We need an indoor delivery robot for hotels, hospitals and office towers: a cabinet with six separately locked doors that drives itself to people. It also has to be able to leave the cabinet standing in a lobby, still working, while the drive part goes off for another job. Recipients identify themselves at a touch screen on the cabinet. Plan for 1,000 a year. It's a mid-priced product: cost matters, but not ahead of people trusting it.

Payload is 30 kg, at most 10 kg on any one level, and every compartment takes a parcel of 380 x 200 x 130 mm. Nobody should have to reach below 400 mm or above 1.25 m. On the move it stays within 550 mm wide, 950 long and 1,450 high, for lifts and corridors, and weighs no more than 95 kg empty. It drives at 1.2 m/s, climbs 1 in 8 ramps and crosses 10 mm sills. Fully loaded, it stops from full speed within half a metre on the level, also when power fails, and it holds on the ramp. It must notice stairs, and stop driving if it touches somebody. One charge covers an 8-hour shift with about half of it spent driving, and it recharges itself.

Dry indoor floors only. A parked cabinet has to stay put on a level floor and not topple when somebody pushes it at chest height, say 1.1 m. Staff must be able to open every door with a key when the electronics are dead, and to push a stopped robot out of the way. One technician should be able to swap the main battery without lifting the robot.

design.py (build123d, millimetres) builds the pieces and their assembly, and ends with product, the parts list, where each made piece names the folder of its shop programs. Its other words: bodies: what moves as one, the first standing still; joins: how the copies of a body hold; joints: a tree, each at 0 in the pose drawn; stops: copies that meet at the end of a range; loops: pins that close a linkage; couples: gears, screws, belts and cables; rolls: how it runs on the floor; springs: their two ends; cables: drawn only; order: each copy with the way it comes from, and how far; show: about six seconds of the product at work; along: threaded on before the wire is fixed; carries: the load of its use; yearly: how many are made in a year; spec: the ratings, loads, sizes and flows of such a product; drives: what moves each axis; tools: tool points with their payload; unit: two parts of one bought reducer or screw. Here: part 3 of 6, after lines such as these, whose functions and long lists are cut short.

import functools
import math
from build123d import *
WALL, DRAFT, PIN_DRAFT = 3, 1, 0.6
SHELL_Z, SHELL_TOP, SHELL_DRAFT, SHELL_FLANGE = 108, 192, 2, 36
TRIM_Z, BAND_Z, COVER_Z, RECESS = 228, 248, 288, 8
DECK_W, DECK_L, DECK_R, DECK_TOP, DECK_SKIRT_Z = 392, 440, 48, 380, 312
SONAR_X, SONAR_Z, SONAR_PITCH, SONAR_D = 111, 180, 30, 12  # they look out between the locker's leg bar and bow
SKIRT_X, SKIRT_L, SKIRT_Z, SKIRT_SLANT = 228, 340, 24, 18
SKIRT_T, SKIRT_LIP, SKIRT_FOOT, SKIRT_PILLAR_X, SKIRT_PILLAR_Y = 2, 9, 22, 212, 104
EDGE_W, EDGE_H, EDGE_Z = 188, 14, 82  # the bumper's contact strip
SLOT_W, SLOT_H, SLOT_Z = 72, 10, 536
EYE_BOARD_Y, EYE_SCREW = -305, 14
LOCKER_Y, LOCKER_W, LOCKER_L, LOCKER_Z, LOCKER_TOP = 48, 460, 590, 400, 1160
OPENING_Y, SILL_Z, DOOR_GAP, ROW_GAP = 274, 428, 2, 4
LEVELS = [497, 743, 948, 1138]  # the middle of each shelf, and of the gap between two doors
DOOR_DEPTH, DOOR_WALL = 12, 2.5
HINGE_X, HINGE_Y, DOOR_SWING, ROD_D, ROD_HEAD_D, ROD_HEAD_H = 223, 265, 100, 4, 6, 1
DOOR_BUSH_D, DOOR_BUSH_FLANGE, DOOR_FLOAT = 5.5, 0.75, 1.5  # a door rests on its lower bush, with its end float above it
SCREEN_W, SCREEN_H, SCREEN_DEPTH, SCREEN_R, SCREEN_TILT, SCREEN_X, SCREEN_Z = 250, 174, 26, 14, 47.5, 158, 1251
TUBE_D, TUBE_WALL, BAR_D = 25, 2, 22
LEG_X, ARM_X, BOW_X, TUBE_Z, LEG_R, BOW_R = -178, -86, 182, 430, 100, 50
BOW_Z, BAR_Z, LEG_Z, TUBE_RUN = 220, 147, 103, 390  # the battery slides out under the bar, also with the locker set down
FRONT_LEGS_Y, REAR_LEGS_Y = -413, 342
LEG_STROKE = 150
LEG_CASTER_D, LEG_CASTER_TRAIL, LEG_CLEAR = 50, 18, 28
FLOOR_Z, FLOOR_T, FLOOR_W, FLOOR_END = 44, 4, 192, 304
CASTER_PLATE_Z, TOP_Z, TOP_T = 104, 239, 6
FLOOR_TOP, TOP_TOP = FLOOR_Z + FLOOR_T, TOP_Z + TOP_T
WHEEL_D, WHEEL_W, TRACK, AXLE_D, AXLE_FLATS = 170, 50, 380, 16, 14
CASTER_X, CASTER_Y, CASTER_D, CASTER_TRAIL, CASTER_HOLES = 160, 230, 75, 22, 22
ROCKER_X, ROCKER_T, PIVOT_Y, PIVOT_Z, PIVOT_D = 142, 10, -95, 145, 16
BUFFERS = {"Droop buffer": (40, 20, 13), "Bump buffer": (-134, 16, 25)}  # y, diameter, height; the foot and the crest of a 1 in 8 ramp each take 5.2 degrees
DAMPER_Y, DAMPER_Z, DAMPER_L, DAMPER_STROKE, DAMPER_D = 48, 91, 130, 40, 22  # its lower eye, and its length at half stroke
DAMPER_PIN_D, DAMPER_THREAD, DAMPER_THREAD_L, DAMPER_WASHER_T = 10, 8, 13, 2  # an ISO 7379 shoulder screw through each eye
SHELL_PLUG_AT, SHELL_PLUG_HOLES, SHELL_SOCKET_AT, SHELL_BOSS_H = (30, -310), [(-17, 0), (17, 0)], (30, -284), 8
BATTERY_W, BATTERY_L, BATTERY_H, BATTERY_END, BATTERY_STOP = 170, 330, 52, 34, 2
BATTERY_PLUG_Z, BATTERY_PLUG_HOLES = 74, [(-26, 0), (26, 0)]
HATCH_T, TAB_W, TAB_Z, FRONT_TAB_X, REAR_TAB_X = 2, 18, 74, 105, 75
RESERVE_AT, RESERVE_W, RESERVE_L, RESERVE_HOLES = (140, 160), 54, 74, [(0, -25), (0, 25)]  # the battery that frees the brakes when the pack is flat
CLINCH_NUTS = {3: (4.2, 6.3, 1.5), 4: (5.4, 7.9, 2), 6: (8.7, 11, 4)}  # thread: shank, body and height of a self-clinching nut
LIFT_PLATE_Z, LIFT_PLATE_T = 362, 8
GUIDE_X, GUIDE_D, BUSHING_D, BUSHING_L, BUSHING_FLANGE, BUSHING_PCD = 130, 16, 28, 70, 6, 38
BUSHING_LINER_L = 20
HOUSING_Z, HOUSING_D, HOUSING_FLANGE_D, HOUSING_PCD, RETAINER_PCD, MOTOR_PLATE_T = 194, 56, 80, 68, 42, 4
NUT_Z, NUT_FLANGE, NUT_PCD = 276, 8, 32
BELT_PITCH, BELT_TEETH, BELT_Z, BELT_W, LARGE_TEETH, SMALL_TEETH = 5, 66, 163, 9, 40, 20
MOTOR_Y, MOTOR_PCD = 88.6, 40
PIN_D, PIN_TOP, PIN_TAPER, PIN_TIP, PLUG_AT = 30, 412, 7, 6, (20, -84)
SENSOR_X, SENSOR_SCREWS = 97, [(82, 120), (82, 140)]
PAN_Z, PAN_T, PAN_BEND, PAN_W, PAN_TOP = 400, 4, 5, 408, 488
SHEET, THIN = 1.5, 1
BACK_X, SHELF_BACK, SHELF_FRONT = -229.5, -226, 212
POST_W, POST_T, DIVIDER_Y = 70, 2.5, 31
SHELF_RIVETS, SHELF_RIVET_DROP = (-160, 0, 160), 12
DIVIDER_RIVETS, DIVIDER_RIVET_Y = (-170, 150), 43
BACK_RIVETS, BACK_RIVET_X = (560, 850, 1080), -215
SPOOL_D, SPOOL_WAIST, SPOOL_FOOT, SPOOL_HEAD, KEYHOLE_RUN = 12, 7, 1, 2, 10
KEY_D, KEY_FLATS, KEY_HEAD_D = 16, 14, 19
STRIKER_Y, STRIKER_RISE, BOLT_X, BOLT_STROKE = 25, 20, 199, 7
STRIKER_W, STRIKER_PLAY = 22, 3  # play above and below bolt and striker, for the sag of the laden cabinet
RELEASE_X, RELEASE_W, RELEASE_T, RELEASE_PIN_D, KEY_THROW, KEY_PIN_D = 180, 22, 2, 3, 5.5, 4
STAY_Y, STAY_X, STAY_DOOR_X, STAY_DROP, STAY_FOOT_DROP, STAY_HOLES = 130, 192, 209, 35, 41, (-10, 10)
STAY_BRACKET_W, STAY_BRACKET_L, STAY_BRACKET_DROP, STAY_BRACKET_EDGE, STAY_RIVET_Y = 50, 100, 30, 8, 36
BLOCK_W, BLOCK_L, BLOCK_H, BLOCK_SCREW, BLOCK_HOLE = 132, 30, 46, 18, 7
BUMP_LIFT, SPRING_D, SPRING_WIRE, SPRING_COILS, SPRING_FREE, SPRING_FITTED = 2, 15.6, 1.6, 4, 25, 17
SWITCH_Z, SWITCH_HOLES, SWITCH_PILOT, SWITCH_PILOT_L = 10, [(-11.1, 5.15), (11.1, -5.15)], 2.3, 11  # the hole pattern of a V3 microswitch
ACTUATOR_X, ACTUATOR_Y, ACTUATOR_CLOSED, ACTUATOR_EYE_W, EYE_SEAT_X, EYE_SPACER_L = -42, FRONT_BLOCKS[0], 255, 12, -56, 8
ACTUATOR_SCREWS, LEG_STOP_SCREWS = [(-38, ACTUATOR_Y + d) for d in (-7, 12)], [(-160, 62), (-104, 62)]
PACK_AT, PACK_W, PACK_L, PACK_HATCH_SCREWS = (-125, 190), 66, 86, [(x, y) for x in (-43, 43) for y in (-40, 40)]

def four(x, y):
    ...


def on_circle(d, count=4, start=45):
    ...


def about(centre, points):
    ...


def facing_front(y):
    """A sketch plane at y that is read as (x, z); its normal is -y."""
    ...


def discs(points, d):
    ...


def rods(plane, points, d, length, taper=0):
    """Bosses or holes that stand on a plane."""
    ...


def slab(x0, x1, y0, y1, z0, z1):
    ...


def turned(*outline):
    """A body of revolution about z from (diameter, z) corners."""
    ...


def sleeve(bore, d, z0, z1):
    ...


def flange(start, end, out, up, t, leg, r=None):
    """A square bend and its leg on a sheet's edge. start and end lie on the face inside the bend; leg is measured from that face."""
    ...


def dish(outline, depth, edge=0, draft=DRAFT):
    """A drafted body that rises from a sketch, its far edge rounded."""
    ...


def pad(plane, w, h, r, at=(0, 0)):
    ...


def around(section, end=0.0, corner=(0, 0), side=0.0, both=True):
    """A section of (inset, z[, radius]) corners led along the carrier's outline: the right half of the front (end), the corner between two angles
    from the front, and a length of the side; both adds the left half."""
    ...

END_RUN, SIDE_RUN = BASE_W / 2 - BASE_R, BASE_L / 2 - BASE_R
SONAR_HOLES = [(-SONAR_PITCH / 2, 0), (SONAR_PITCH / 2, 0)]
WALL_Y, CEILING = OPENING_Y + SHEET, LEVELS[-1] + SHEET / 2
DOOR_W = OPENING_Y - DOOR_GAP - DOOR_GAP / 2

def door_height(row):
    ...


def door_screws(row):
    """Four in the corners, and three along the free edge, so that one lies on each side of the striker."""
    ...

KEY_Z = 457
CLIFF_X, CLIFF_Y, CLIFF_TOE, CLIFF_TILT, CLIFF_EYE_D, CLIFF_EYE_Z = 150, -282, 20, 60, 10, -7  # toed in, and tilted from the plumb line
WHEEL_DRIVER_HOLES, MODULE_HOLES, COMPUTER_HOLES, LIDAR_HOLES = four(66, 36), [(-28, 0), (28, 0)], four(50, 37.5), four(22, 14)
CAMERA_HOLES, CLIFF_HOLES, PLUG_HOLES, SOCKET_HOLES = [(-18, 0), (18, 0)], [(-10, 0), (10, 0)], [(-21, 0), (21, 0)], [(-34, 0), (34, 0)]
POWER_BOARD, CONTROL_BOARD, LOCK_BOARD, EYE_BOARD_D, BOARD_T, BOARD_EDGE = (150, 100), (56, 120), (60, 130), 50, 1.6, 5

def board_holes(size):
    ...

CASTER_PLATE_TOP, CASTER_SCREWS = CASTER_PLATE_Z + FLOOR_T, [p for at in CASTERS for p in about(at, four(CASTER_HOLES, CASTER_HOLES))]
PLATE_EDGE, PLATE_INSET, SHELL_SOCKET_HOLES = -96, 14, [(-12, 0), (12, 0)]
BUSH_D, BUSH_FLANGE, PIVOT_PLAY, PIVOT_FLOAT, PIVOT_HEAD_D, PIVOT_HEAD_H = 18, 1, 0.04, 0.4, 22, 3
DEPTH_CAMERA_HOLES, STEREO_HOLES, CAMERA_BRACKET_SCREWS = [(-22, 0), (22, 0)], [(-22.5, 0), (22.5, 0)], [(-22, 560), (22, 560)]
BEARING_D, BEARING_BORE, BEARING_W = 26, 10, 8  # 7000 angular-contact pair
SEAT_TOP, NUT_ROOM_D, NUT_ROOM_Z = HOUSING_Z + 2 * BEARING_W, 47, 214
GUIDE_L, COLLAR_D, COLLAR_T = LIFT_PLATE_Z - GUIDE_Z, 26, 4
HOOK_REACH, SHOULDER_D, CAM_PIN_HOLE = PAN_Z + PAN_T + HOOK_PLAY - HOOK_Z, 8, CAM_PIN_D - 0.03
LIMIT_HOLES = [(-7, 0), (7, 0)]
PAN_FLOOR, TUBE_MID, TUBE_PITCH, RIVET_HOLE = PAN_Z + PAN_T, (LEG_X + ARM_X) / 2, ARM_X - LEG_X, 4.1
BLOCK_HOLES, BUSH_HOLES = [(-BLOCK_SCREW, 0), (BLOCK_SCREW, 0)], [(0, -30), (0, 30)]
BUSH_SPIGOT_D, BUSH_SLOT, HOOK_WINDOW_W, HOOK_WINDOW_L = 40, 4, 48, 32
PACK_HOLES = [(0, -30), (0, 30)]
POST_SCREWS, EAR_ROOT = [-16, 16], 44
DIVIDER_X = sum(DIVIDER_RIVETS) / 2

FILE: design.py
def divider(row):
    """One side of the hollow middle wall; its flanges point to +y."""
    t, half, h = THIN, DIVIDER_X - SHELF_BACK - 1, (LEVELS[row + 1] - LEVELS[row] - SHEET) / 2
    with BuildPart() as part:
        add(slab(-half, half, DIVIDER_Y, DIVIDER_Y + t, 2 * t - h, h - 2 * t))
        for s in (-1, 1):
            add(flange((-half, DIVIDER_Y + t, s * (h - 2 * t)), (half, DIVIDER_Y + t, s * (h - 2 * t)), (0, 0, s), (0, 1, 0), t, 20))
        add(rods(Plane.XY.offset(-h), [(x - DIVIDER_X, DIVIDER_RIVET_Y) for x in DIVIDER_RIVETS], RIVET_HOLE, 2 * h), mode=Mode.SUBTRACT)
    return part.part


def make_lower_divider():
    return divider(0)


def make_middle_divider():
    return divider(1)


def make_upper_divider():
    return divider(2)


def make_back_panel():
    t, half, low = SHEET, OPENING_Y - 2 * SHEET, SILL_Z + KEYHOLE_RUN + 1.5
    with BuildPart() as part:
        extrude(pad(Plane.YZ.offset(BACK_X), 2 * half, CEILING - low, 4, (0, (CEILING + low) / 2)), amount=t)
        for s in (-1, 1):
            add(flange((BACK_X + t, s * half, 452), (BACK_X + t, s * half, 1110), (0, s, 0), (1, 0, 0), t, 22))
        add(rods(facing_front(WALL_Y), [(BACK_RIVET_X, z) for z in BACK_RIVETS], RIVET_HOLE, 2 * WALL_Y), mode=Mode.SUBTRACT)
    return part.part


ROW_MIDDLES = [(a + b) / 2 for a, b in zip(LEVELS, LEVELS[1:])]
DOOR_MIDDLES = [z - DOOR_FLOAT / 2 for z in ROW_MIDDLES]
DOORS = [(row, side) for row in range(3) for side in (-1, 1)]
LATCH_SCREWS = [-12, 10]


def make_latch_post():
    with BuildPart() as part:
        with BuildSketch(Plane.YZ.offset(SHELF_FRONT)):
            with Locations((0, LEVELS[0] - 21)):
                RectangleRounded(POST_W, LEVELS[-1] - LEVELS[0] + 19, 3, align=(Align.CENTER, Align.MIN))
            add(discs([(y, z - SHELF_RIVET_DROP) for y in POST_SCREWS for z in LEVELS], 4.5), mode=Mode.SUBTRACT)
            add(discs([(s * y, DOOR_MIDDLES[row] + s * STRIKER_RISE) for row, s in DOORS for y in LATCH_SCREWS], 3.4), mode=Mode.SUBTRACT)
            with Locations(*[(s * (STRIKER_Y - 0.8), DOOR_MIDDLES[row] + s * STRIKER_RISE) for row, s in DOORS]):
                RectangleRounded(7, STRIKER_W + 2 * STRIKER_PLAY, 1.5, mode=Mode.SUBTRACT)
        extrude(amount=POST_T)
    return part.part


RELEASE_PIN_Y, RELEASE_LIFT, RELEASE_Z = BOLT_STROKE / 2, 2 * KEY_THROW, KEY_Z - KEY_THROW - 7
RELEASE_SLOT, RELEASE_PLAY = 2 * KEY_THROW + 0.6, 0.6


def make_release_bar():
    """It stands behind the latches. The lock's pin runs in the slot in its foot, so only the key lifts it. A ramp in each window then draws one bolt back;
    a bolt that its coil draws moves freely in the window."""
    room = RELEASE_PIN_D / 2 + 0.5
    side, foot = RELEASE_PIN_Y + room, -RELEASE_LIFT - room
    with BuildPart() as part:
        with BuildSketch(Plane.YZ.offset(RELEASE_X)):
            with Locations((0, RELEASE_Z)):
                RectangleRounded(RELEASE_W, CEILING + 3 - RELEASE_Z, 1, align=(Align.CENTER, Align.MIN))
            with Locations((0, CEILING + 0.5)):
                RectangleRounded(RELEASE_W + 8, 5, 1, align=(Align.CENTER, Align.MIN))
            with Locations((0, KEY_Z - KEY_THROW - RELEASE_PLAY / 2)):
                SlotCenterToCenter(RELEASE_SLOT, KEY_PIN_D + RELEASE_PLAY, mode=Mode.SUBTRACT)
            for row, s in DOORS:
                with Locations((0, DOOR_MIDDLES[row] + s * STRIKER_RISE)):
                    Polygon(*[(s * y, z) for y, z in ((side, room), (-side, room), (-side, foot), (0.7 - RELEASE_PIN_Y, foot), (side, -0.5))][::s], align=None, mode=Mode.SUBTRACT)
        extrude(amount=RELEASE_T)
    return part.part


DOOR_BACK = LOCKER_W / 2 - DOOR_DEPTH
STRIKER_TIP, BOLT_W, BOLT_H = 192, 7, 8


def stay_rivets(row, side):
    """In the door's own frame, which lies upside down on the front side."""
    return [(STAY_Y - (DOOR_GAP + DOOR_W) / 2 + d, side * (LEVELS[row + 1] - STAY_FOOT_DROP - DOOR_MIDDLES[row])) for d in STAY_HOLES]


def liner(row):
    """The steel back of a door, in the door's own frame; a tab bent out of it is the latch's striker."""
    t, x = THIN, STRIKER_Y - DOOR_GAP / 2 - DOOR_W / 2 + THIN / 2
    with BuildPart() as part:
        with BuildSketch():
            RectangleRounded(DOOR_W - 6, door_height(row) - 6, 10)
            with Locations((x + t + 2, STRIKER_RISE)):
                Rectangle(40, STRIKER_W + 4, align=(Align.MAX, Align.CENTER), mode=Mode.SUBTRACT)
            with Locations((x + t, STRIKER_RISE)):
                Rectangle(4, STRIKER_W, align=(Align.MIN, Align.CENTER))
            add(discs(door_screws(row), 3.4), mode=Mode.SUBTRACT)
            add(discs(stay_rivets(row, -1) + stay_rivets(row, 1), RIVET_HOLE), mode=Mode.SUBTRACT)
        extrude(amount=t)
        add(flange((x + t, STRIKER_RISE - STRIKER_W / 2, 0), (x + t, STRIKER_RISE + STRIKER_W / 2, 0), (-1, 0, 0), (0, 0, -1), t, DOOR_BACK - STRIKER_TIP))
        extrude(pad(Plane.YZ.offset(x - 2 * t), BOLT_H + 2 * STRIKER_PLAY, BOLT_W + 1, 0.5, (STRIKER_RISE, BOLT_X + 0.4 - DOOR_BACK)), amount=3 * t, mode=Mode.SUBTRACT)
    return part.part


def make_lower_liner():
    return liner(0)


def make_middle_liner():
    return liner(1)


def make_upper_liner():
    return liner(2)


ROD_L, ROD_POINT = LEVELS[-1] - LEVELS[0] + 12.5, 0.3  # it passes its lowest ear by 11


def make_hinge_rod():
    return turned((0, -ROD_L), (ROD_D - 2 * ROD_POINT, -ROD_L), (ROD_D, ROD_POINT - ROD_L), (ROD_D, 0), (ROD_HEAD_D, 0), (ROD_HEAD_D, ROD_HEAD_H), (0, ROD_HEAD_H))


BLOCK_BORE, BLOCK_SLOT, BLOCK_AXIS = TUBE_D + 0.6, 1.5, TUBE_Z - PAN_FLOOR


def make_leg_guide():
    """Lying on its face: the tubes run along z, and y = 0 stands on the pan. One bore is drawn out for the scatter of the welded frame; two pilot holes take the bump switch."""
    with BuildPart() as part:
        with BuildSketch():
            RectangleRounded(BLOCK_W, BLOCK_H, 3, align=(Align.CENTER, Align.MIN))
            add(discs([(-TUBE_PITCH / 2, BLOCK_AXIS)], BLOCK_BORE), mode=Mode.SUBTRACT)
            with Locations((TUBE_PITCH / 2, BLOCK_AXIS)):
                SlotCenterToCenter(BLOCK_SLOT, BLOCK_BORE, mode=Mode.SUBTRACT)
            add(discs([(0, BLOCK_AXIS)], 6.6), mode=Mode.SUBTRACT)
        extrude(amount=BLOCK_L / 2, both=True)
        add(rods(facing_front(BLOCK_H), BLOCK_HOLES, BLOCK_HOLE, BLOCK_H), mode=Mode.SUBTRACT)
        add(rods(Plane.XY.offset(BLOCK_L / 2 - SWITCH_PILOT_L), about((0, SWITCH_Z), SWITCH_HOLES), SWITCH_PILOT, SWITCH_PILOT_L), mode=Mode.SUBTRACT)
    return part.part


def make_guide_spring():
    return sleeve(SPRING_D - 2 * SPRING_WIRE, SPRING_D, 0, SPRING_FITTED)


PLUG_D, PLUG_L, PLUG_RIM = TUBE_D - 2 * TUBE_WALL - 0.4, 20, 2


def make_tube_plug():
    """Welded into a tube's end, for a caster's stem or the yoke's screw. z = 0 is the tube's end; the chamfer takes the weld, which is dressed flush."""
    return turned((10, -PLUG_RIM), (TUBE_D, -PLUG_RIM), (TUBE_D, -1), (TUBE_D - 2, 0), (PLUG_D, 0), (PLUG_D, PLUG_L - 1), (PLUG_D - 2, PLUG_L), (10, PLUG_L))


YOKE_Y, ROD_EYE_Y = FRONT_LEGS_Y + LEG_R + TUBE_RUN + PLUG_RIM, ACTUATOR_Y + ACTUATOR_CLOSED + LEG_STROKE
LEG_STOP_Y = YOKE_Y + FLOOR_T + 5.5  # the heads of the yoke's screws


def make_leg_yoke():
    """Lying on its face; its tab reaches back to the eye of the actuator's rod."""
    t, end, eye = FLOOR_T, EYE_SEAT_X - 2 * FLOOR_T, YOKE_Y + FLOOR_T - ROD_EYE_Y
    with BuildPart() as part:
        with BuildSketch() as plan:
            with Locations((end, 0)):
                Rectangle(end - LEG_X + 15, 30, align=(Align.MAX, Align.CENTER))
            fillet(plan.vertices().group_by(Axis.X)[0], 6)
            add(discs([(LEG_X, 0), (ARM_X, 0)], 11), mode=Mode.SUBTRACT)
            add(discs([(TUBE_MID, 0)], 6.6), mode=Mode.SUBTRACT)
        extrude(amount=t)
        add(flange((end, -15, 0), (end, 15, 0), (1, 0, 0), (0, 0, -1), t, 8 - eye))
        add(rods(Plane.YZ.offset(EYE_SEAT_X - t), [(0, eye)], 6, t), mode=Mode.SUBTRACT)
    return part.part


def make_leg_stop():
    """Both tubes of the front legs end against it, so that a bump goes into the pan and not into the actuator."""
    t, low, x0, x1 = FLOOR_T, PAN_FLOOR + 2 * FLOOR_T, LEG_X - 14, ARM_X + 14
    with BuildPart() as part:
        add(slab(x0, x1, LEG_STOP_Y, LEG_STOP_Y + t, low, TUBE_Z + 10))
        add(flange((x0, LEG_STOP_Y, low), (x1, LEG_STOP_Y, low), (0, 0, -1), (0, -1, 0), t, LEG_STOP_Y - LEG_STOP_SCREWS[0][1] + 10))
        add(rods(Plane.XY.offset(PAN_FLOOR), LEG_STOP_SCREWS, 6, t), mode=Mode.SUBTRACT)
    return part.part


def make_actuator_bracket():
    t, low, y0, y1 = FLOOR_T, PAN_FLOOR + 2 * FLOOR_T, ACTUATOR_SCREWS[0][1] - 8, ACTUATOR_SCREWS[1][1] + 8
    with BuildPart() as part:
        add(slab(EYE_SEAT_X - t, EYE_SEAT_X, y0, y1, low, TUBE_Z + 10))
        add(flange((EYE_SEAT_X, y0, low), (EYE_SEAT_X, y1, low), (0, 0, -1), (1, 0, 0), t, ACTUATOR_SCREWS[0][0] + 8 - EYE_SEAT_X))
        add(rods(Plane.XY.offset(PAN_FLOOR), ACTUATOR_SCREWS, 5, t) + rods(Plane.YZ.offset(EYE_SEAT_X - t), [(ACTUATOR_Y, TUBE_Z)], 6, t), mode=Mode.SUBTRACT)
    return part.part


BUSH_W, BUSH_L, BUSH_H, BUSH_BORE, BUSH_LEAD_IN = 44, 76, 9, PIN_D + 0.4, 1


def docking_bush(slot):
    """Its spigot ends flush with the pan's underside."""
    with BuildPart() as part:
        with BuildSketch():
            SlotCenterToCenter(BUSH_SLOT, BUSH_SPIGOT_D, rotation=90)
        extrude(amount=PAN_T)
        with BuildSketch(Plane.XY.offset(PAN_T)):
            RectangleRounded(BUSH_W, BUSH_L, 8)
            add(discs(BUSH_HOLES, 4.5), mode=Mode.SUBTRACT)
        extrude(amount=BUSH_H - PAN_T)
        with BuildSketch():
            if slot:
                SlotCenterToCenter(slot, BUSH_BORE, rotation=90)
            else:
                Circle(BUSH_BORE / 2)
        extrude(amount=BUSH_H, mode=Mode.SUBTRACT)
        chamfer(part.faces().sort_by(Axis.Z)[0].inner_wires()[0].edges(), BUSH_LEAD_IN)
    return part.part


def make_round_bush():
    return docking_bush(0)


def make_slotted_bush():
    return docking_bush(BUSH_SLOT)


# ---- Circuit boards
POWER_PLUGS = {"battery": (24, 38), "wheel driver": (56, -38), "lift driver": (58, 36), "converter": (-32, 6), "main switch": (-30, 22), "contacts": (-58, -4), "charger": (-46, -4),
               "front stop": (-58, -22), "rear stop": (-58, -36), "brakes": (-38, -40), "sense": (-16, -42), "release": (-69, -12), "reserve": (64, 4)}
CONTROL_PLUGS = {"supply": (1, -52), "deck": (3, 52),
                 **{name: (-19, 8 * k - 40) for k, name in enumerate(("battery", "sense", "wheel driver", "lift driver", "front cliff", "computer", "front sonars", "edge", "front right amber",
                                                                      "rear right amber", "rear sonars"))},
                 **{name: (19, 8 * k - 40) for k, name in enumerate(("lower limit", "upper limit", "buttons", "side sonars", "eyes", "front left amber", "rear left amber", "band", "ranging",
                                                                     "rear cliff"))}}
LOCK_PLUGS = {"socket": (0, -56), "actuator": (-19, -35), "bump": (-22, -45), "pack": (20, -46), "display": (0, 58), **{f"latch {k + 1}": (22, 14 * k - 30) for k in range(6)}}
EYE_PLUGS = {"in": (0, -12), "out": (0, 12)}


def board(size):
    with BuildPart() as part:
        with BuildSketch():
            Rectangle(*size)
            add(discs(board_holes(size), 3.2), mode=Mode.SUBTRACT)
        extrude(amount=BOARD_T)
    return part.part


def make_power_board():
    return board(POWER_BOARD)


def make_control_board():
    return board(CONTROL_BOARD)


def make_lock_board():
    return board(LOCK_BOARD)


def make_eye_board():
    with BuildPart() as part:
        with BuildSketch():
            Circle(EYE_BOARD_D / 2)
            add(discs([(-EYE_SCREW, 0), (EYE_SCREW, 0)], 3.2), mode=Mode.SUBTRACT)
        extrude(amount=BOARD_T)
    return part.part


# ---- Standard parts
def keyed(shape, across, top, depth):
    with BuildPart() as part:
        add(shape)
        with BuildSketch(Plane.XY.offset(top)):
            RegularPolygon(across / 2, 6, major_radius=False)
        extrude(amount=-depth, mode=Mode.SUBTRACT)
    return part.part


HEX_KEYS = {3: 2, 4: 2.5, 5: 3, 6: 4, 8: 5, 10: 6}


def button_screw(d, length):
    head, h = {3: 5.7, 4: 7.6, 5: 9.5, 6: 10.5, 8: 14, 10: 17.5}[d], 0.55 * d
    return keyed(turned((0, -length), (0.8 * d, -length), (d, 0.1 * d - length), (d, 0), (head, 0), (head, 0.15 * h), (0.88 * head, 0.45 * h), (0.55 * head, h), (0, h)), HEX_KEYS[d], h, 0.6 * h)


def security_screw(d, length):
    """A pin in its socket keeps ordinary keys out."""
    with BuildPart() as part:
        add(button_screw(d, length))
        Cylinder(0.15 * d, 0.5 * d, align=(Align.CENTER, Align.CENTER, Align.MIN))
    return part.part


PILLAR_L = FLOOR_Z - SKIRT_Z - SKIRT_T


def make_skirt_pillar():
    """z = 0 is its shoulder."""
    with BuildPart() as part:
        with BuildSketch():
            RegularPolygon(4, 6, major_radius=False)
        extrude(amount=PILLAR_L)
        add(turned((0, -7), (4, -7), (5, -6.5), (5, 0), (0, 0)))
        add(rods(Plane.XY.offset(PILLAR_L - 11), [(0, 0)], 5, 11), mode=Mode.SUBTRACT)
    return part.part


def cap_screw(d, length):
    head = {4: 7, 5: 8.5}[d]
    return keyed(turned((0, -length), (0.8 * d, -length), (d, 0.1 * d - length), (d, 0), (head, 0), (head, d), (0, d)), {4: 3, 5: 4}[d], d, 0.55 * d)


def tapping_screw(d, length):
    head, h = {2.9: (5.5, 2.4), 3.9: (7.4, 3.2)}[d]
    with BuildPart() as part:
        add(turned((0, -length), (0.2 * d, -length), (d, 0.8 * d - length), (d, 0), (head, 0), (head, 0.55 * h), (0.65 * head, h), (0, h)))
        add([slab(-a, a, -b, b, h / 2, h) for a, b in ((0.4, 0.5 * d), (0.5 * d, 0.4))], mode=Mode.SUBTRACT)
    return part.part


def set_screw(d, length):
    return keyed(turned((0, -length), (0.78 * d, -length), (d, 0.12 * d - length), (d, 0), (0, 0)), 2, 0, 2.3)


def hex_nut(d, across, height):
    with BuildPart() as part:
        with BuildSketch():
            RegularPolygon(across / 2, 6, major_radius=False)
            Circle(d / 2, mode=Mode.SUBTRACT)
        extrude(amount=height)
    return part.part


def hexagon_bolt(d, length, across, height):
    with BuildPart() as part:
        add(hex_nut(d, across, height))
        add(turned((0, -length), (0.8 * d, -length), (d, 0.1 * d - length), (d, height), (0, height)))
    return part.part


def lock_nut(d):
    across, height, top = {4: (7, 3.2, 5), 6: (10, 5.2, 7)}[d]
    with BuildPart() as part:
        add(hex_nut(d, across, height))
        add(turned((d, height), (0.94 * across, height), (0.8 * across, top), (d, top)))
    return part.part


def shoulder_screw(length):
    """DIN 923, M6."""
    d = SHOULDER_D - 0.04
    with BuildPart() as part:
        add(turned((0, -length - 9), (4.8, -length - 9), (6, -length - 8.4), (6, -length), (d, -length), (d, 0), (13, 0), (13, 2.6), (12, 3.1), (0, 3.1)))
        add(slab(-7, 7, -0.8, 0.8, 1.5, 3.1), mode=Mode.SUBTRACT)
    return part.part


DAMPER_SHOULDER = ACTUATOR_EYE_W + 2 * DAMPER_WASHER_T + 0.1


def make_damper_screw():
    """ISO 7379, 10 x 16 with an M8 thread."""
    d, seat, tip = DAMPER_PIN_D - 0.04, -DAMPER_SHOULDER, -DAMPER_SHOULDER - DAMPER_THREAD_L
    return keyed(turned((0, tip), (DAMPER_THREAD - 1.6, tip), (DAMPER_THREAD, tip + 0.8), (DAMPER_THREAD, seat), (d, seat), (d, 0), (16, 0), (16, 6.4), (14.8, 7), (0, 7)), 5, 7, 4.2)


def dowel(d, length):
    return turned((0, 0), (0.8 * d, 0), (d, 0.1 * d), (d, length - 0.1 * d), (0.8 * d, length), (0, length))


def rivet(grip):
    return turned((0, 2.4), (4, 1.8), (6.2, 0.8), (7, 0), (4, 0), (4, -grip), (7, -grip), (6.2, -0.8 - grip), (4, -1.8 - grip), (0, -2.4 - grip))


def clinch_nut(d):
    shank, body, height = CLINCH_NUTS[d]
    return turned((d, -0.9), (shank, -0.9), (shank, 0), (body, 0), (body, height), (d, height))


def stud(d, length):
    return turned((0, 0), (d, 0), (d, length), (0, length))


HUB_BEARINGS, HUB_D, AXLE_END = (-WHEEL_W / 2, 11), 140, -68  # along the axle, from the middle of the tyre outward


def make_hub_stator():
    with BuildPart() as part:
        add(turned((8, AXLE_END), (AXLE_D - 1, AXLE_END), (AXLE_D, AXLE_END + 0.5), (AXLE_D, -30), (17, -30), (17, -15), (22, -15), (22, -13), (100, -13), (100, -16), (128, -16), (128, 12),
                   (100, 12), (100, -9), (22, -9), (22, 11), (17, 11), (17, 21), (0, 21), (0, -8), (8, -8)))
        add([slab(-10, 10, s * AXLE_FLATS / 2, s * 10, AXLE_END, -30) for s in (-1, 1)], mode=Mode.SUBTRACT)
    return part.part


def make_hub_rotor():
    half = WHEEL_W / 2
    return turned((35, -half), (HUB_D, -half), (HUB_D, half - 2), (120, half - 2), (112, half), (0, half), (0, 22), (30, 22), (30, 21), (35, 21), (35, 11), (44, 11), (44, 18), (130, 18),
                  (130, -20), (44, -20), (44, -14), (30, -14), (30, -15), (35, -15))


def make_hub_brake():
    return sleeve(46, 98, -9, 13)


def make_hub_brake_disc():
    return sleeve(46, 98, 13.3, 18)


def make_tyre():
    with BuildPart() as part:
        add(sleeve(HUB_D, WHEEL_D, -WHEEL_W / 2, WHEEL_W / 2 - 2))
        fillet(part.edges().filter_by(GeomType.CIRCLE).group_by(SortBy.RADIUS)[-1], 10)
    return part.part


def make_pivot_bush():
    return turned((PIVOT_D, -BUSH_FLANGE), (24, -BUSH_FLANGE), (24, 0), (BUSH_D, 0), (BUSH_D, 12 - BUSH_FLANGE), (PIVOT_D, 12 - BUSH_FLANGE))


def buffer(piece):
    _, d, height = BUFFERS[piece]
    return turned((0, -10), (6, -10), (6, 0), (d, 0), (d, height), (0, height))


DAMPER_PISTON = -62


def damper_eye(z):
    return Pos(0, 0, z) * Rot(0, 90, 0) * sleeve(DAMPER_PIN_D + 0.1, 18, -ACTUATOR_EYE_W / 2, ACTUATOR_EYE_W / 2)


def make_damper():
    """z = 0 is its upper eye."""
    low, high = DAMPER_PISTON - DAMPER_STROKE / 2, DAMPER_PISTON + 8 + DAMPER_STROKE / 2
    with BuildPart() as part:
        add(turned((8.1, low - 10), (DAMPER_D, low - 10), (DAMPER_D, -14), (10, -12), (10, -6), (0, -6), (0, high), (18.1, high), (18.1, low), (8.1, low)))
        add(damper_eye(0))
    return part.part


def make_damper_rod():
    with BuildPart() as part:
        add(turned((0, 6 - DAMPER_L), (8, 6 - DAMPER_L), (8, DAMPER_PISTON), (18, DAMPER_PISTON), (18, DAMPER_PISTON + 8), (0, DAMPER_PISTON + 8)))
        add(damper_eye(-DAMPER_L))
    return part.part


def make_caster_mount():
    with BuildPart() as part:
        with BuildSketch():
            RectangleRounded(60, 60, 6)
            add(discs(four(CASTER_HOLES, CASTER_HOLES), 6.6), mode=Mode.SUBTRACT)
        extrude(amount=-3)
        add(turned((0, -3), (46, -3), (46, -11), (12, -11), (12, -16.1), (20, -16.1), (20, -19), (0, -19)))
    return part.part


CASTER_DROP, LEG_CASTER_DROP = CASTER_PLATE_Z - CASTER_D / 2, LEG_Z - PLUG_RIM - LEG_CLEAR - LEG_CASTER_D / 2


def make_caster_fork():
    """The wheel trails toward +y."""
    with BuildPart() as part:
        with BuildSketch(Plane.YZ):
            with BuildLine():
                Polyline((-20, -16), (24, -16), (CASTER_TRAIL + 10, -CASTER_DROP - 9), (CASTER_TRAIL - 10, -CASTER_DROP - 9), close=True)
            make_face()
        extrude(amount=15.5, both=True)
        add(slab(-12.6, 12.6, -40, 60, -100, -16), mode=Mode.SUBTRACT)
        add(sleeve(12.1, 50, -16, -11))
        add(rods(Plane.YZ.offset(-15.5), [(CASTER_TRAIL, -CASTER_DROP)], 8, 31))
    return part.part


def make_caster_wheel():
    with BuildPart() as part:
        add(sleeve(8.1, CASTER_D, -12.5, 12.5))
        fillet(part.edges().filter_by(GeomType.CIRCLE).group_by(SortBy.RADIUS)[-1], 6)
    return part.part


def make_leg_caster_stem():
    with BuildPart() as part:
        add(turned((0, 15), (9, 15), (10, 14.5), (10, 0), (10, -30), (13, -30), (13, -33), (0, -33)))
        with BuildSketch():
            RegularPolygon(7, 6, major_radius=False)
        extrude(amount=-7)
    return part.part


def make_leg_caster_body():
    with BuildPart() as part:
        add(turned((0, -7), (18, -7), (22, -14), (22, -36), (16, -42), (0, -42)))
        with BuildSketch(Plane.YZ):
            with Locations((LEG_CASTER_TRAIL, -LEG_CASTER_DROP)):
                Circle(LEG_CASTER_D / 2 - 3)
            with BuildLine():
                Polyline((0, -12), (LEG_CASTER_TRAIL + 10, -LEG_CASTER_DROP + 18), (0, -42), close=True)
            make_face()
        extrude(amount=8, both=True)
        add(rods(Plane.YZ.offset(-11.4), [(LEG_CASTER_TRAIL, -LEG_CASTER_DROP)], 16, 22.8))
        add(rods(Plane.YZ.offset(-12), [(LEG_CASTER_TRAIL, -LEG_CASTER_DROP)], 6.1, 24), mode=Mode.SUBTRACT)
        add(turned((0, -6), (10.1, -6), (10.1, -29.9), (13.4, -29.9), (13.4, -33.1), (0, -33.1)), mode=Mode.SUBTRACT)
    return part.part


def make_leg_caster_wheels():
    d = LEG_CASTER_D
    half = [(6, 11.5), (d - 2, 11.5), (d, 13), (d, 17.5), (d - 5, 20), (d - 14, 20), (d - 18, 18), (14, 18), (12, 20), (0, 20)]
    return turned(*[(a, -z) for a, z in reversed(half)], *half)


SCREW_D, SCREW_TOP, PULLEY_SEAT, SHAFT_D, SHAFT_FLAT = 12, 312, HOUSING_Z - 11, 8, 3.5


def shaft_flat(z0, z1):
    return slab(SHAFT_FLAT, 6, -5, 5, z0, z1)


def make_ball_screw():
    """SFU1204, its end machined for a thrust collar, a 10 mm bearing pair, two M10 x 1 nuts and a pulley."""
    with BuildPart() as part:
        add(turned((0, BELT_Z - 3), (SHAFT_D, BELT_Z - 3), (SHAFT_D, PULLEY_SEAT), (BEARING_BORE, PULLEY_SEAT), (BEARING_BORE, NUT_ROOM_Z), (SCREW_D, NUT_ROOM_Z),
                   (SCREW_D, SCREW_TOP), (0, SCREW_TOP)))
        add(shaft_flat(PULLEY_SEAT - 10, PULLEY_SEAT - 1), mode=Mode.SUBTRACT)
    return part.part


def make_ball_nut():
    with BuildPart() as part:
        add(turned((SCREW_D + 0.1, 0), (42, 0), (42, NUT_FLANGE), (22, NUT_FLANGE), (22, 35), (SCREW_D + 0.1, 35)))
        add(rods(Plane.XY, on_circle(NUT_PCD), 4.5, NUT_FLANGE), mode=Mode.SUBTRACT)
    return part.part


def pitch_d(teeth):
    return teeth * BELT_PITCH / math.pi


PULLEY_SCREW_Z, BELT_T = PULLEY_SEAT - 5, 1.6


def pulley(teeth, hub, flanged):
    """HTD 5M, 9 wide, with a set screw."""
    d, z0, z1 = pitch_d(teeth) - 1.14, BELT_Z - 0.5, BELT_Z + BELT_W + 0.5
    with BuildPart() as part:
        add(turned((SHAFT_D, z0), (d, z0), (d, z1), (hub, z1), (hub, PULLEY_SEAT), (SHAFT_D, PULLEY_SEAT)))
        add(rods(Plane.XY.offset(z0), on_circle(d - 1.2, teeth, 0), 3.1, z1 - z0), mode=Mode.SUBTRACT)
        if flanged:
            add([sleeve(SHAFT_D, d + 6, z, z + 1) for z in (z0 - 1, z1)])
        add(rods(Plane.YZ, [(0, PULLEY_SCREW_Z)], 4, hub), mode=Mode.SUBTRACT)
    return part.part


def make_screw_pulley():
    return pulley(LARGE_TEETH, 24, False)


def make_motor_pulley():
    return pulley(SMALL_TEETH, 20, True)


def make_belt():
    def loop(grow):
        a, b = (pitch_d(teeth) / 2 - 0.57 + grow for teeth in (LARGE_TEETH, SMALL_TEETH))
        sin = (a - b) / MOTOR_Y
        cos = math.sqrt(1 - sin * sin)
        with BuildSketch(Plane.XY.offset(BELT_Z)) as outline:
            with BuildLine():
                ThreePointArc((-a * cos, a * sin), (0, -a), (a * cos, a * sin))
                Line((a * cos, a * sin), (b * cos, MOTOR_Y + b * sin))
                ThreePointArc((b * cos, MOTOR_Y + b * sin), (0, MOTOR_Y + b), (-b * cos, MOTOR_Y + b * sin))
                Line((-b * cos, MOTOR_Y + b * sin), (-a * cos, a * sin))
            make_face()
        return outline.sketch

    with BuildPart() as part:
        extrude(loop(BELT_T) - loop(0), amount=BELT_W)
    return part.part


def make_lift_motor():
    """Gearhead, motor, brake and encoder, one above the other."""
    z = HOUSING_Z
    with BuildPart() as part:
        add(turned((SHAFT_D + 0.1, z - 2), (20, z - 2), (20, z), (52, z), (52, z + 34), (57, z + 34), (57, z + 82), (50, z + 82), (50, z + 100), (42, z + 100), (42, z + 110), (0, z + 110),
                   (0, z + 30), (14.2, z + 30), (14.2, z + 20), (SHAFT_D + 0.1, z + 20)))
        add(rods(Plane.XY.offset(z), on_circle(MOTOR_PCD), 4, 10), mode=Mode.SUBTRACT)
    return part.part


def make_lift_motor_shaft():
    with BuildPart() as part:
        add(turned((0, BELT_Z - 3), (SHAFT_D, BELT_Z - 3), (SHAFT_D, HOUSING_Z + 20.05), (14, HOUSING_Z + 20.05), (14, HOUSING_Z + 29.95), (0, HOUSING_Z + 29.95)))
        add(shaft_flat(PULLEY_SEAT - 10, PULLEY_SEAT - 1), mode=Mode.SUBTRACT)
    return part.part


def make_guide_bushing():
    """A plain bushing with the mounting sizes of an LMK16L. A PTFE-lined bush at each end takes the locker's tipping moment."""
    with BuildPart() as part:
        with BuildSketch():
            Rectangle(37, 37)
            Circle(24, mode=Mode.INTERSECT)
            add(discs(on_circle(BUSHING_PCD), 4.5), mode=Mode.SUBTRACT)
        extrude(amount=BUSHING_FLANGE)
        Cylinder(BUSHING_D / 2, BUSHING_L, align=(Align.CENTER, Align.CENTER, Align.MIN))
        Cylinder(GUIDE_D / 2 + 0.02, BUSHING_L, align=(Align.CENTER, Align.CENTER, Align.MIN), mode=Mode.SUBTRACT)
        with Locations((0, 0, BUSHING_L / 2)):
            Cylinder(BUSH_D / 2, BUSHING_L - 2 * BUSHING_LINER_L, mode=Mode.SUBTRACT)
    return part.part

def make_deck_pad():
    return turned((0, -20), (8, -20), (8, 0), (40, 0), (40, PAN_Z - DECK_TOP - 2), (36, PAN_Z - DECK_TOP), (0, PAN_Z - DECK_TOP))


SOCKET_DEPTH = 6
HEIGHTS = {"Battery plug": 12, "Wheel driver": 31, "Lift driver": 26, "Converter": 30, "Computer": 38, "Cliff sensor": 16, "Shell plug": 20, "Shell socket": 34, "Locker battery": 32, "Reserve battery": 32}
SOCKETS = {  # x, y, width and length of each keyed socket in a unit's top
    "Battery plug": {"power": (-10, 0, 17, 9), "data": (12, 0, 12, 6)},
    "Wheel driver": {"left motor": (44, 39, 26, 10), "right motor": (-44, 39, 26, 10), "power": (0, 39, 16, 10), "bus": (44, -39, 16, 8), "brakes": (-44, -39, 10, 8)},
    "Lift driver": {name: (*at, 22, 7) for name, at in zip(("power", "motor", "bus", "brake and encoder"), four(20, 21))},
    "Converter": {name: (*at, 16, 7) for name, at in zip(("in", "computer", "control"), four(18, 21)[1:])},
    "Computer": {name: (20 * (k % 5) - 40, 90 * (k // 5) - 45, 13, 6) for k, name in
                 enumerate(("speaker", "lidar", "depth camera", "stereo camera", "control", "network", "service", "spare", "rear camera", "power"))},
    "Cliff sensor": {"in": (-4, 0, 6, 5), "out": (4, 0, 6, 5)},
    "Shell plug": {name: (*at, 9, 6) for name, at in zip(("sonars", "switch", "stop", "inlet"), four(6, 4))},
    "Shell socket": {name: (*at, 12, 7) for name, at in zip(("sonars", "switch", "stop", "inlet"), four(8, 6))},
    "Locker battery": {"plug": (0, -30, 14, 7)},
    "Reserve battery": {"plug": (-12, -28, 14, 7)},
}


def housing(w, l, h, holes=(), d=3, depth=8, fins=0, sockets=None):
    """A bought box that stands on z = 0, with tapped holes underneath, and fins and sockets in its top."""
    with BuildPart() as part:
        extrude(pad(Plane.XY, w, l, min(w, l) / 16), amount=h)
        if fins:
            with BuildSketch(Plane.XY.offset(h)):
                with GridLocations(w / (fins + 1), 0, fins, 1):
                    Rectangle(w / (fins + 1) - 2, l * 0.55)
            extrude(amount=-h / 4, mode=Mode.SUBTRACT)
        for x, y, a, b in (sockets or {}).values():
            add(slab(x - a / 2, x + a / 2, y - b / 2, y + b / 2, h - SOCKET_DEPTH, h), mode=Mode.SUBTRACT)
        if holes:
            add(rods(Plane.XY, holes, d, depth), mode=Mode.SUBTRACT)
    return part.part


def make_battery():
    """Its socket is in its rear end, and a handle on its front end."""
    end, plug = BATTERY_L / 2, BATTERY_PLUG_Z - FLOOR_TOP
    with BuildPart() as part:
        add(housing(BATTERY_W, BATTERY_L, BATTERY_H))
        add(slab(-20, 20, end - SOCKET_DEPTH, end, plug - 6, plug + 6), mode=Mode.SUBTRACT)
        with BuildSketch(Plane.XY.offset(BATTERY_H - 10)):
            with Locations((0, -end)):
                RectangleRounded(100, 28, 8)
                RectangleRounded(90, 20, 4, mode=Mode.SUBTRACT)
        extrude(amount=7)
    return part.part


def make_battery_plug():
    with BuildPart() as part:
        add(housing(64, 20, HEIGHTS["Battery plug"], BATTERY_PLUG_HOLES, sockets=SOCKETS["Battery plug"]))
        extrude(pad(Plane.XY, 39.6, 11.6, 1), amount=0.5 - THIN - BATTERY_STOP - SOCKET_DEPTH)
    return part.part


SHELL_PLUG_Z, SHELL_NOSE = SHELL_Z + WALL + SHELL_BOSS_H, SHELL_SOCKET_AT[1] - 12 + SOCKET_DEPTH - SHELL_PLUG_AT[1]


def make_shell_plug():
    """It meets its socket as the shell slides on, so that no lead ties the shell to the chassis."""
    with BuildPart() as part:
        add(housing(24, 16, HEIGHTS["Shell plug"], sockets=SOCKETS["Shell plug"]))
        extrude(pad(Plane.XY, 44, 10, 2), amount=3)
        add(slab(-10, 10, 0, SHELL_NOSE, 3, 13))
        add(rods(Plane.XY, SHELL_PLUG_HOLES, 4.2, 3), mode=Mode.SUBTRACT)
    return part.part


def make_shell_socket():
    nose = SHELL_PLUG_Z - CASTER_PLATE_TOP
    with BuildPart() as part:
        add(housing(32, 24, HEIGHTS["Shell socket"], SHELL_SOCKET_HOLES, sockets=SOCKETS["Shell socket"]))
        add(slab(-10.3, 10.3, -12, SOCKET_DEPTH - 11.5, nose + 2.7, nose + 13.3), mode=Mode.SUBTRACT)
    return part.part


def make_locker_battery():
    return housing(PACK_W, PACK_L, HEIGHTS["Locker battery"], PACK_HOLES, sockets=SOCKETS["Locker battery"])


def make_reserve_battery():
    return housing(RESERVE_W, RESERVE_L, HEIGHTS["Reserve battery"], RESERVE_HOLES, sockets=SOCKETS["Reserve battery"])


LUG_T, LUG_L = 0.8, 14


def make_cable_lug():
    with BuildPart() as part:
        add(sleeve(3.2, 7, 0, LUG_T))
        add(slab(2, 8, -1.5, 1.5, 0, LUG_T))
        add(rods(Plane.YZ.offset(7), [(0, 2)], 4.5, LUG_L - 7))
    return part.part


def make_safety_edge():
    return dish(pad(Plane.XY, EDGE_W, EDGE_H, 2), 3, 1.5)


def make_wheel_driver():
    return housing(150, 97, HEIGHTS["Wheel driver"], WHEEL_DRIVER_HOLES, 4, fins=14, sockets=SOCKETS["Wheel driver"])


def make_lift_driver():
    return housing(80, 55, HEIGHTS["Lift driver"], MODULE_HOLES, 4, fins=7, sockets=SOCKETS["Lift driver"])


def make_converter():
    return housing(74, 55, HEIGHTS["Converter"], MODULE_HOLES, 4, fins=7, sockets=SOCKETS["Converter"])


def make_computer():
    with BuildPart() as part:
        add(housing(120, 110, HEIGHTS["Computer"], COMPUTER_HOLES, 4, sockets=SOCKETS["Computer"]))
        extrude(pad(Plane.XY.offset(HEIGHTS["Computer"]), 60, 60, 5), amount=12)  # fan
        add(sleeve(24, 56, 40, 50), mode=Mode.SUBTRACT)
    return part.part


def make_lidar():
    """It hangs head down; the beam leaves 40 below the plate."""
    with BuildPart() as part:
        extrude(pad(Plane.XY.offset(-6), 88, 52, 10), amount=-20)
        add(rods(Plane.XY.offset(-6), LIDAR_HOLES, 8, 6))
        add(turned((0, -26), (50, -26), (50, -48), (44, -52), (0, -52)))
        add(rods(Plane.XY.offset(-8), LIDAR_HOLES, 3, 8), mode=Mode.SUBTRACT)
    return part.part


def lensed(body, top, lenses, d):
    with BuildPart() as part:
        add(body)
        add(rods(Plane.XY.offset(top - 1), lenses, d, 1), mode=Mode.SUBTRACT)
    return part.part


def make_stereo_camera():
    return lensed(housing(96, 26, 20, STEREO_HOLES), 20, [(-35, 0), (0, 0), (35, 0)], 10)


def make_depth_camera():
    return lensed(housing(60, 18, 12, DEPTH_CAMERA_HOLES), 12, [(-20, 0), (0, 0), (20, 0)], 9)


def make_rear_camera():
    with BuildPart() as part:
        add(housing(46, 24, 48, CAMERA_HOLES))
        add(rods(facing_front(-12), [(0, 40)], 12, 8))
    return part.part


CLIFF_EYE = Plane((0, 0, CLIFF_EYE_Z), x_dir=(1, 0, 0), z_dir=(0, -math.sin(math.radians(CLIFF_TILT)), -math.cos(math.radians(CLIFF_TILT)))).offset(2)


def make_cliff_sensor():
    """Its eye reaches through the plate, and looks toward -y through a slanted window."""
    with BuildPart() as part:
        add(rods(Plane.XY.offset(CLIFF_EYE_Z - 2.5), [(0, 0)], CLIFF_EYE_D, 2.5 - CLIFF_EYE_Z))
        split(bisect_by=CLIFF_EYE, keep=Keep.BOTTOM)
        add(housing(27, 14, HEIGHTS["Cliff sensor"], CLIFF_HOLES, sockets=SOCKETS["Cliff sensor"]))
    return part.part


def make_bump_switch():
    """It rides on the leg guide, and its plunger stands on the pan, 0.6 past the point where it switches."""
    with BuildPart() as part:
        with BuildSketch():
            RectangleRounded(28, 16, 2)
            add(discs(SWITCH_HOLES, 3.1), mode=Mode.SUBTRACT)
        extrude(amount=10)
        add(slab(-8, -5, -SWITCH_Z, -8, 3, 7))
    return part.part


def make_limit_sensor():
    return housing(22, 8, GUIDE_X - COLLAR_D / 2 - 1.5 - SENSOR_X, LIMIT_HOLES)


def make_sonar():
    """z = 0 lies on the wall's inner face; both transducers end flush with the outer one."""
    with BuildPart() as part:
        extrude(pad(Plane.XY, 48, 22, 2), amount=-12)
        add(rods(Plane.XY, SONAR_HOLES, SONAR_D, WALL))
    return part.part


def make_line_sensor():
    with BuildPart() as part:
        extrude(pad(Plane.XY, SLOT_W + 8, SLOT_H + 8, 2), amount=-12)
        extrude(pad(Plane.XY, SLOT_W - 0.4, SLOT_H - 0.4, 1), amount=WALL - 1)
    return part.part


def make_speaker():
    return turned((50, 0), (50, -3), (30, -9), (26, -9), (26, -16), (0, -16), (0, -6), (16, -6), (44, 0))


def make_corner_sensor():
    with BuildPart() as part:
        add(housing(22, 14, 24))
        add(rods(facing_front(-6), [(0, 18)], 6, 1), mode=Mode.SUBTRACT)
    return part.part


def led_strip(length):
    with BuildPart() as part:
        Box(length, 5, 12, align=(Align.CENTER, Align.CENTER, Align.MIN))
    return part.part


def make_amber_lamp():
    with BuildPart() as part:
        add(around([(RECESS + 0.12, 207), (RECESS - 0.01, 219), (RECESS - 2, 219), (RECESS - 1.9, 207)], corner=(15, 75), both=False))
    return part.part


def panel_part(d, length, head, height):
    """A round part for a panel hole: its head on z = 0, its threaded barrel below."""
    return turned((0, -length), (d, -length), (d, 0), (head, 0), (head, height * 0.6), (head - 2, height), (d - 4, height), (d - 4, height - 0.5), (0, height - 0.5))


def make_stop_button_body():
    return turned((0, -44), (21, -44), (21, -16), (22, -16), (22, 0), (29, 0), (29, 2), (12, 2), (12, -8), (0, -8))


def make_stop_button_head():
    return turned((0, -8), (12, -8), (12, 5), (30, 5), (30, 9), (24, 12), (0, 13))


def make_main_switch():
    with BuildPart() as part:
        add(slab(-9.5, 9.5, -6.35, 6.35, -11, 0))
        add(slab(-10.5, 10.5, -7.5, 7.5, 0, 2))
        add(slab(-3.9, 3.9, -2.4, 2.4, -17, -11))
        with BuildSketch(Plane.XZ):
            Polygon((-8, 2), (8, 2), (8, 5), (-8, 3), align=None)
        extrude(amount=5, both=True)
    return part.part


def cable_bush(d, t):
    return turned((d - 3, -t), (d, -t), (d, 0), (d + 3, 0), (d + 3, 1.5), (d - 3, 1.5))


def cable_holder(height):
    """Its eye lies along x."""
    with BuildPart() as part:
        extrude(pad(Plane.XY, 16, 16, 2), amount=2)
        add(slab(-2.5, 2.5, -3, 3, 2, height))
        add(rods(Plane.YZ.offset(-2.5), [(0, height)], 10, 5))
        add(rods(Plane.YZ.offset(-2.5), [(0, height)], 6.2, 5), mode=Mode.SUBTRACT)
    return part.part


DECK_PLUG_H = PAN_Z - LIFT_PLATE_Z - LIFT_PLATE_T


def make_deck_plug():
    with BuildPart() as part:
        add(housing(54, 26, DECK_PLUG_H - 3, PLUG_HOLES))
        add(rods(Plane.XY.offset(DECK_PLUG_H - 3), [(x, y) for x in (-15, -5, 5, 15) for y in (-5, 5)], 3, 3))
    return part.part


def make_locker_socket():
    with BuildPart() as part:
        add(housing(76, 26, 10, SOCKET_HOLES))
        extrude(pad(Plane.XY, 50, 22, 2), amount=-PAN_T)
    return part.part


def make_display():
    with BuildPart() as part:
        extrude(pad(Plane.XY, SCREEN_W, SCREEN_H, SCREEN_R), amount=2)
        extrude(pad(Plane.XY, 229, 149, 3), amount=-11)
        extrude(pad(Plane.XY.offset(2), 217, 136, 1), amount=-0.2, mode=Mode.SUBTRACT)
        add(rods(Plane.XY.offset(1.8), [(0, -78)], 10, 0.2), mode=Mode.SUBTRACT)  # the key that wakes a parked locker
    return part.part


def make_latch():
    """For a door on the +y side; z = 0 is the striker's height. The nose behind the striker is its sprung ejector."""
    with BuildPart() as part:
        add(slab(STRIKER_TIP - 8, SHELF_FRONT, -26, 19, -11, 11))
        add(slab(STRIKER_TIP - 8, STRIKER_TIP, 19, 29, -6, 6))
        add(slab(BOLT_X - BOLT_W / 2 - 0.05, BOLT_X + BOLT_W / 2 + 0.05, 0, 19, -BOLT_H / 2 - 0.05, BOLT_H / 2 + 0.05), mode=Mode.SUBTRACT)
        add(slab(BOLT_X - BOLT_W / 2 - 0.05, BOLT_X + BOLT_W / 2 + 0.05, -4 - BOLT_STROKE, 0, -7, 7), mode=Mode.SUBTRACT)
        add(rods(Plane.YZ.offset(SHELF_FRONT - 7), [(y, 0) for y in LATCH_SCREWS], 3, 7), mode=Mode.SUBTRACT)
        extrude(pad(Plane.YZ.offset(STRIKER_TIP - 8), BOLT_STROKE + RELEASE_PIN_D + 0.6, RELEASE_PIN_D + 0.4, 2), amount=BOLT_X - STRIKER_TIP + 8, mode=Mode.SUBTRACT)
    return part.part


def make_latch_bolt():
    with BuildPart() as part:
        with BuildSketch():
            Polygon((BOLT_X - BOLT_W / 2, 0), (BOLT_X + BOLT_W / 2, 0), (BOLT_X + BOLT_W / 2, 23), (BOLT_X - BOLT_W / 2 + 1, 28.5), (BOLT_X - BOLT_W / 2, 28.5), align=None)
        extrude(amount=BOLT_H / 2, both=True)
        add(slab(BOLT_X - BOLT_W / 2, BOLT_X + BOLT_W / 2, -4, 0, -6.5, 6.5))
        add(rods(Plane.YZ.offset(RELEASE_X - 1.5), [(RELEASE_PIN_Y, 0)], RELEASE_PIN_D, BOLT_X - RELEASE_X))
    return part.part


KEY_L, KEY_SPACER_L = 44, (LOCKER_W - PAN_W) / 2 - HATCH_T


def make_key_lock():
    with BuildPart() as part:
        add(turned((10.1, -KEY_L), (KEY_D, -KEY_L), (KEY_D, 0), (KEY_HEAD_D, 0), (KEY_HEAD_D, 1.2), (KEY_HEAD_D - 2, 2), (12.1, 2), (12.1, -1.05), (10.1, -1.05)))
        add([slab(s * KEY_FLATS / 2, s * KEY_D, -KEY_D, KEY_D, -KEY_L, 0) for s in (-1, 1)], mode=Mode.SUBTRACT)
    return part.part


def make_key_plug():
    """Half a turn of the key takes its pin from the bottom to the top."""
    tip = RELEASE_X - 1.5 - LOCKER_W / 2
    with BuildPart() as part:
        add(turned((0, -KEY_L - 3), (15.4, -KEY_L - 3), (15.4, -KEY_L - 0.05), (10, -KEY_L - 0.05), (10, -1), (12, -1), (12, 1.6), (0, 1.6)))
        add(rods(Plane.XY.offset(tip), [(0, -KEY_THROW)], KEY_PIN_D, -tip - KEY_L - 3))
        add([slab(s * KEY_FLATS / 2, s * KEY_D, -KEY_D, KEY_D, tip, 0) for s in (-1, 1)], mode=Mode.SUBTRACT)
        add(slab(-0.9, 0.9, -3.6, 3.6, -8, 2), mode=Mode.SUBTRACT)
    return part.part


def make_door_bush():
    return turned((5, -DOOR_BUSH_FLANGE), (9, -DOOR_BUSH_FLANGE), (9, 0), (DOOR_BUSH_D, 0), (DOOR_BUSH_D, 4), (5, 4), (ROD_D + 0.2, 3.2), (ROD_D + 0.2, 0.8 - DOOR_BUSH_FLANGE))


SPOOL_H = SPOOL_FOOT + SHEET + 0.1 + SPOOL_HEAD


def make_spool():
    neck = SPOOL_H - SPOOL_HEAD
    return turned((4.2, 0), (SPOOL_D, 0), (SPOOL_D, SPOOL_FOOT), (SPOOL_WAIST, SPOOL_FOOT), (SPOOL_WAIST, neck), (SPOOL_D - 2, neck), (SPOOL_D, neck + 0.6), (SPOOL_D, SPOOL_H), (4.2, SPOOL_H))


STAY_PIN_D, STAY_T, STAY_HEAD_D, STAY_PLAY = 6.5, 2, 11, 1
STAY_MOUNT_Z = -STAY_DROP - STAY_PLAY - 1.5
STAY_REACH = math.dist((STAY_X, STAY_Y), tuple(Vector(HINGE_X, HINGE_Y) + Vector(STAY_DOOR_X - HINGE_X, STAY_Y - HINGE_Y).rotate(Axis.Z, DOOR_SWING))[:2])


def stay_pin(x, top, play, bore=0):
    """z = 0 is the middle of the shelf over the door."""
    low, high = -STAY_DROP - play, STAY_T + play - STAY_DROP
    return Pos(x, 0) * turned((bore, low - 1.5), (STAY_HEAD_D, low - 1.5), (STAY_HEAD_D, low), (STAY_PIN_D, low), (STAY_PIN_D, high), (STAY_HEAD_D, high), (STAY_HEAD_D, top), (bore, top))


def make_stay_mount():
    """A slider for an M4 screw; the arm has room on it for the door's end float."""
    with BuildPart() as part:
        add(stay_pin(STAY_X, -STAY_BRACKET_DROP, STAY_PLAY, 4.2))
    return part.part


def make_stay_arm():
    far = STAY_DOOR_X - STAY_REACH
    with BuildPart() as part:
        with BuildSketch(Plane.XY.offset(-STAY_DROP)):
            with Locations(((STAY_DOOR_X + far - 2) / 2, 0)):
                SlotCenterToCenter(STAY_REACH + 2, 13)
            with Locations(((STAY_X + 2 + far + 0.05) / 2, 0)):
                SlotCenterToCenter(STAY_X + 2 - far - 0.05, STAY_PIN_D + 0.1, mode=Mode.SUBTRACT)
            add(discs([(STAY_DOOR_X, 0)], STAY_PIN_D + 0.1), mode=Mode.SUBTRACT)
        extrude(amount=STAY_T)
    return part.part


def make_stay_foot():
    top = 2.5 * STAY_T - STAY_DROP
    with BuildPart() as part:
        add([slab(DOOR_BACK - STAY_T, DOOR_BACK, -16, 16, -STAY_FOOT_DROP - 6, top), slab(STAY_DOOR_X - 6, DOOR_BACK, -7, 7, top - STAY_T, top), stay_pin(STAY_DOOR_X, top, 0.05)])
        add(rods(Plane.YZ.offset(DOOR_BACK - STAY_T), [(y, -STAY_FOOT_DROP) for y in STAY_HOLES], RIVET_HOLE, STAY_T), mode=Mode.SUBTRACT)
    return part.part


ACTUATOR_NOSE, PISTON_Y, EYE_SHOULDER = ACTUATOR_Y + ACTUATOR_CLOSED - 14, ROD_EYE_Y - 192, 20.1


def actuator_eye(y):
    return rods(Plane.YZ.offset(-20), [(y, 0)], SHOULDER_D + 0.1, 40)


def make_leg_actuator():
    """x = 0, z = 0 is the rod's axis. It hangs on an eye at each end, so that its rod takes no side load."""
    case = ACTUATOR_Y + 9
    with BuildPart() as part:
        add([slab(-11, 11, case, ACTUATOR_NOSE, -11, 11), slab(-13, 13, case, case + 24, -11, 38), slab(-ACTUATOR_EYE_W / 2, ACTUATOR_EYE_W / 2, ACTUATOR_Y - 8, case, -8, 8)])
        add(rods(facing_front(case + 94), [(0, 24)], 25, 70))
        add(rods(facing_front(ACTUATOR_NOSE), [(0, 0)], 16.1, 30) + rods(facing_front(PISTON_Y + 1), [(0, 0)], 19.1, LEG_STROKE + 10) + actuator_eye(ACTUATOR_Y), mode=Mode.SUBTRACT)
    return part.part


def make_leg_actuator_rod():
    with BuildPart() as part:
        add(rods(facing_front(ROD_EYE_Y + 8), [(0, 0)], 16, ROD_EYE_Y + 8 - PISTON_Y) + rods(facing_front(PISTON_Y), [(0, 0)], 19, 8))
        add([slab(s * ACTUATOR_EYE_W / 2, s * 10, ROD_EYE_Y - 9, ROD_EYE_Y + 9, -10, 10) for s in (-1, 1)] + actuator_eye(ROD_EYE_Y), mode=Mode.SUBTRACT)
    return part.part


def outer_ring():
    """Balls and cage lie within it; its faces stand back where they are, so that only the ring is clamped."""
    return turned((15.2, 0.5), (21.5, 0.5), (21.5, 0), (BEARING_D, 0), (BEARING_D, BEARING_W), (21.5, BEARING_W), (21.5, BEARING_W - 0.5), (15.2, BEARING_W - 0.5))


def make_service_socket():
    with BuildPart() as part:
        add(slab(-9.5, 9.5, -6.35, 6.35, -14, 0))
        add(slab(-10.5, 10.5, -7.5, 7.5, 0, 2))
        add(slab(-6.2, 6.2, -2.5, 2.5, -7, 2), mode=Mode.SUBTRACT)  # USB type A
    return part.part


# ---- Build sheet: where each copy sits, what it moves with, and the step that brings it
# Every screw in a metal thread, and every pad's stud and caster's stem, has a nylon locking patch.
# Every screw that holds the locker shut and can be reached from outside has a tamper-resistant head.
UP, DOWN, FRONT, REAR, LEFT, RIGHT = (0, 0, 1), (0, 0, -1), (0, -1, 0), (0, 1, 0), (1, 0, 0), (-1, 0, 0)  # the robot's own left is +x
HERE, HALF_TURN, LOCKER = Location(), Rot(0, 0, 180), Pos(0, LOCKER_Y, 0)
ENDS = [HERE, HALF_TURN]
CORNERS = [turn * corner for turn in ENDS for corner in (HERE, Pos(-END_RUN, -SIDE_RUN) * Rot(0, 0, -90) * Pos(-END_RUN, SIDE_RUN))]
PLACES, BODIES, JOINS, JOINTS, STOPS, LOOPS, SPRINGS, DRIVES, ORDER = {}, {"chassis": []}, [], [], [], [], [], [], []
open_groups = [ORDER]


def copy(piece, place=HERE, body="chassis"):
    PLACES.setdefault(piece, []).append(place)
    BODIES.setdefault(body, []).append(f"{piece}-{len(PLACES[piece])}")
    return BODIES[body][-1]


def point(place, *xyz):
    return [round(v, 3) for v in (place * Pos(*xyz)).position]


def heading(place, way):
    return [round(b - a, 5) for a, b in zip(place.position, (place * Pos(*way)).position)]


def put(copies, way=None, travel=60, **words):
    open_groups[-1].append({"put": list(copies), **({"from": list(way), "travel": travel} if way else {}), **words})
    return copies


def fit(piece, place=HERE, way=None, travel=60, body="chassis", join=None, **words):
    name, = put([copy(piece, place, body)], way, travel, **words)
    if join:
        JOINS.append([name, *join])
    return name


def begin_group():
    open_groups.append([])
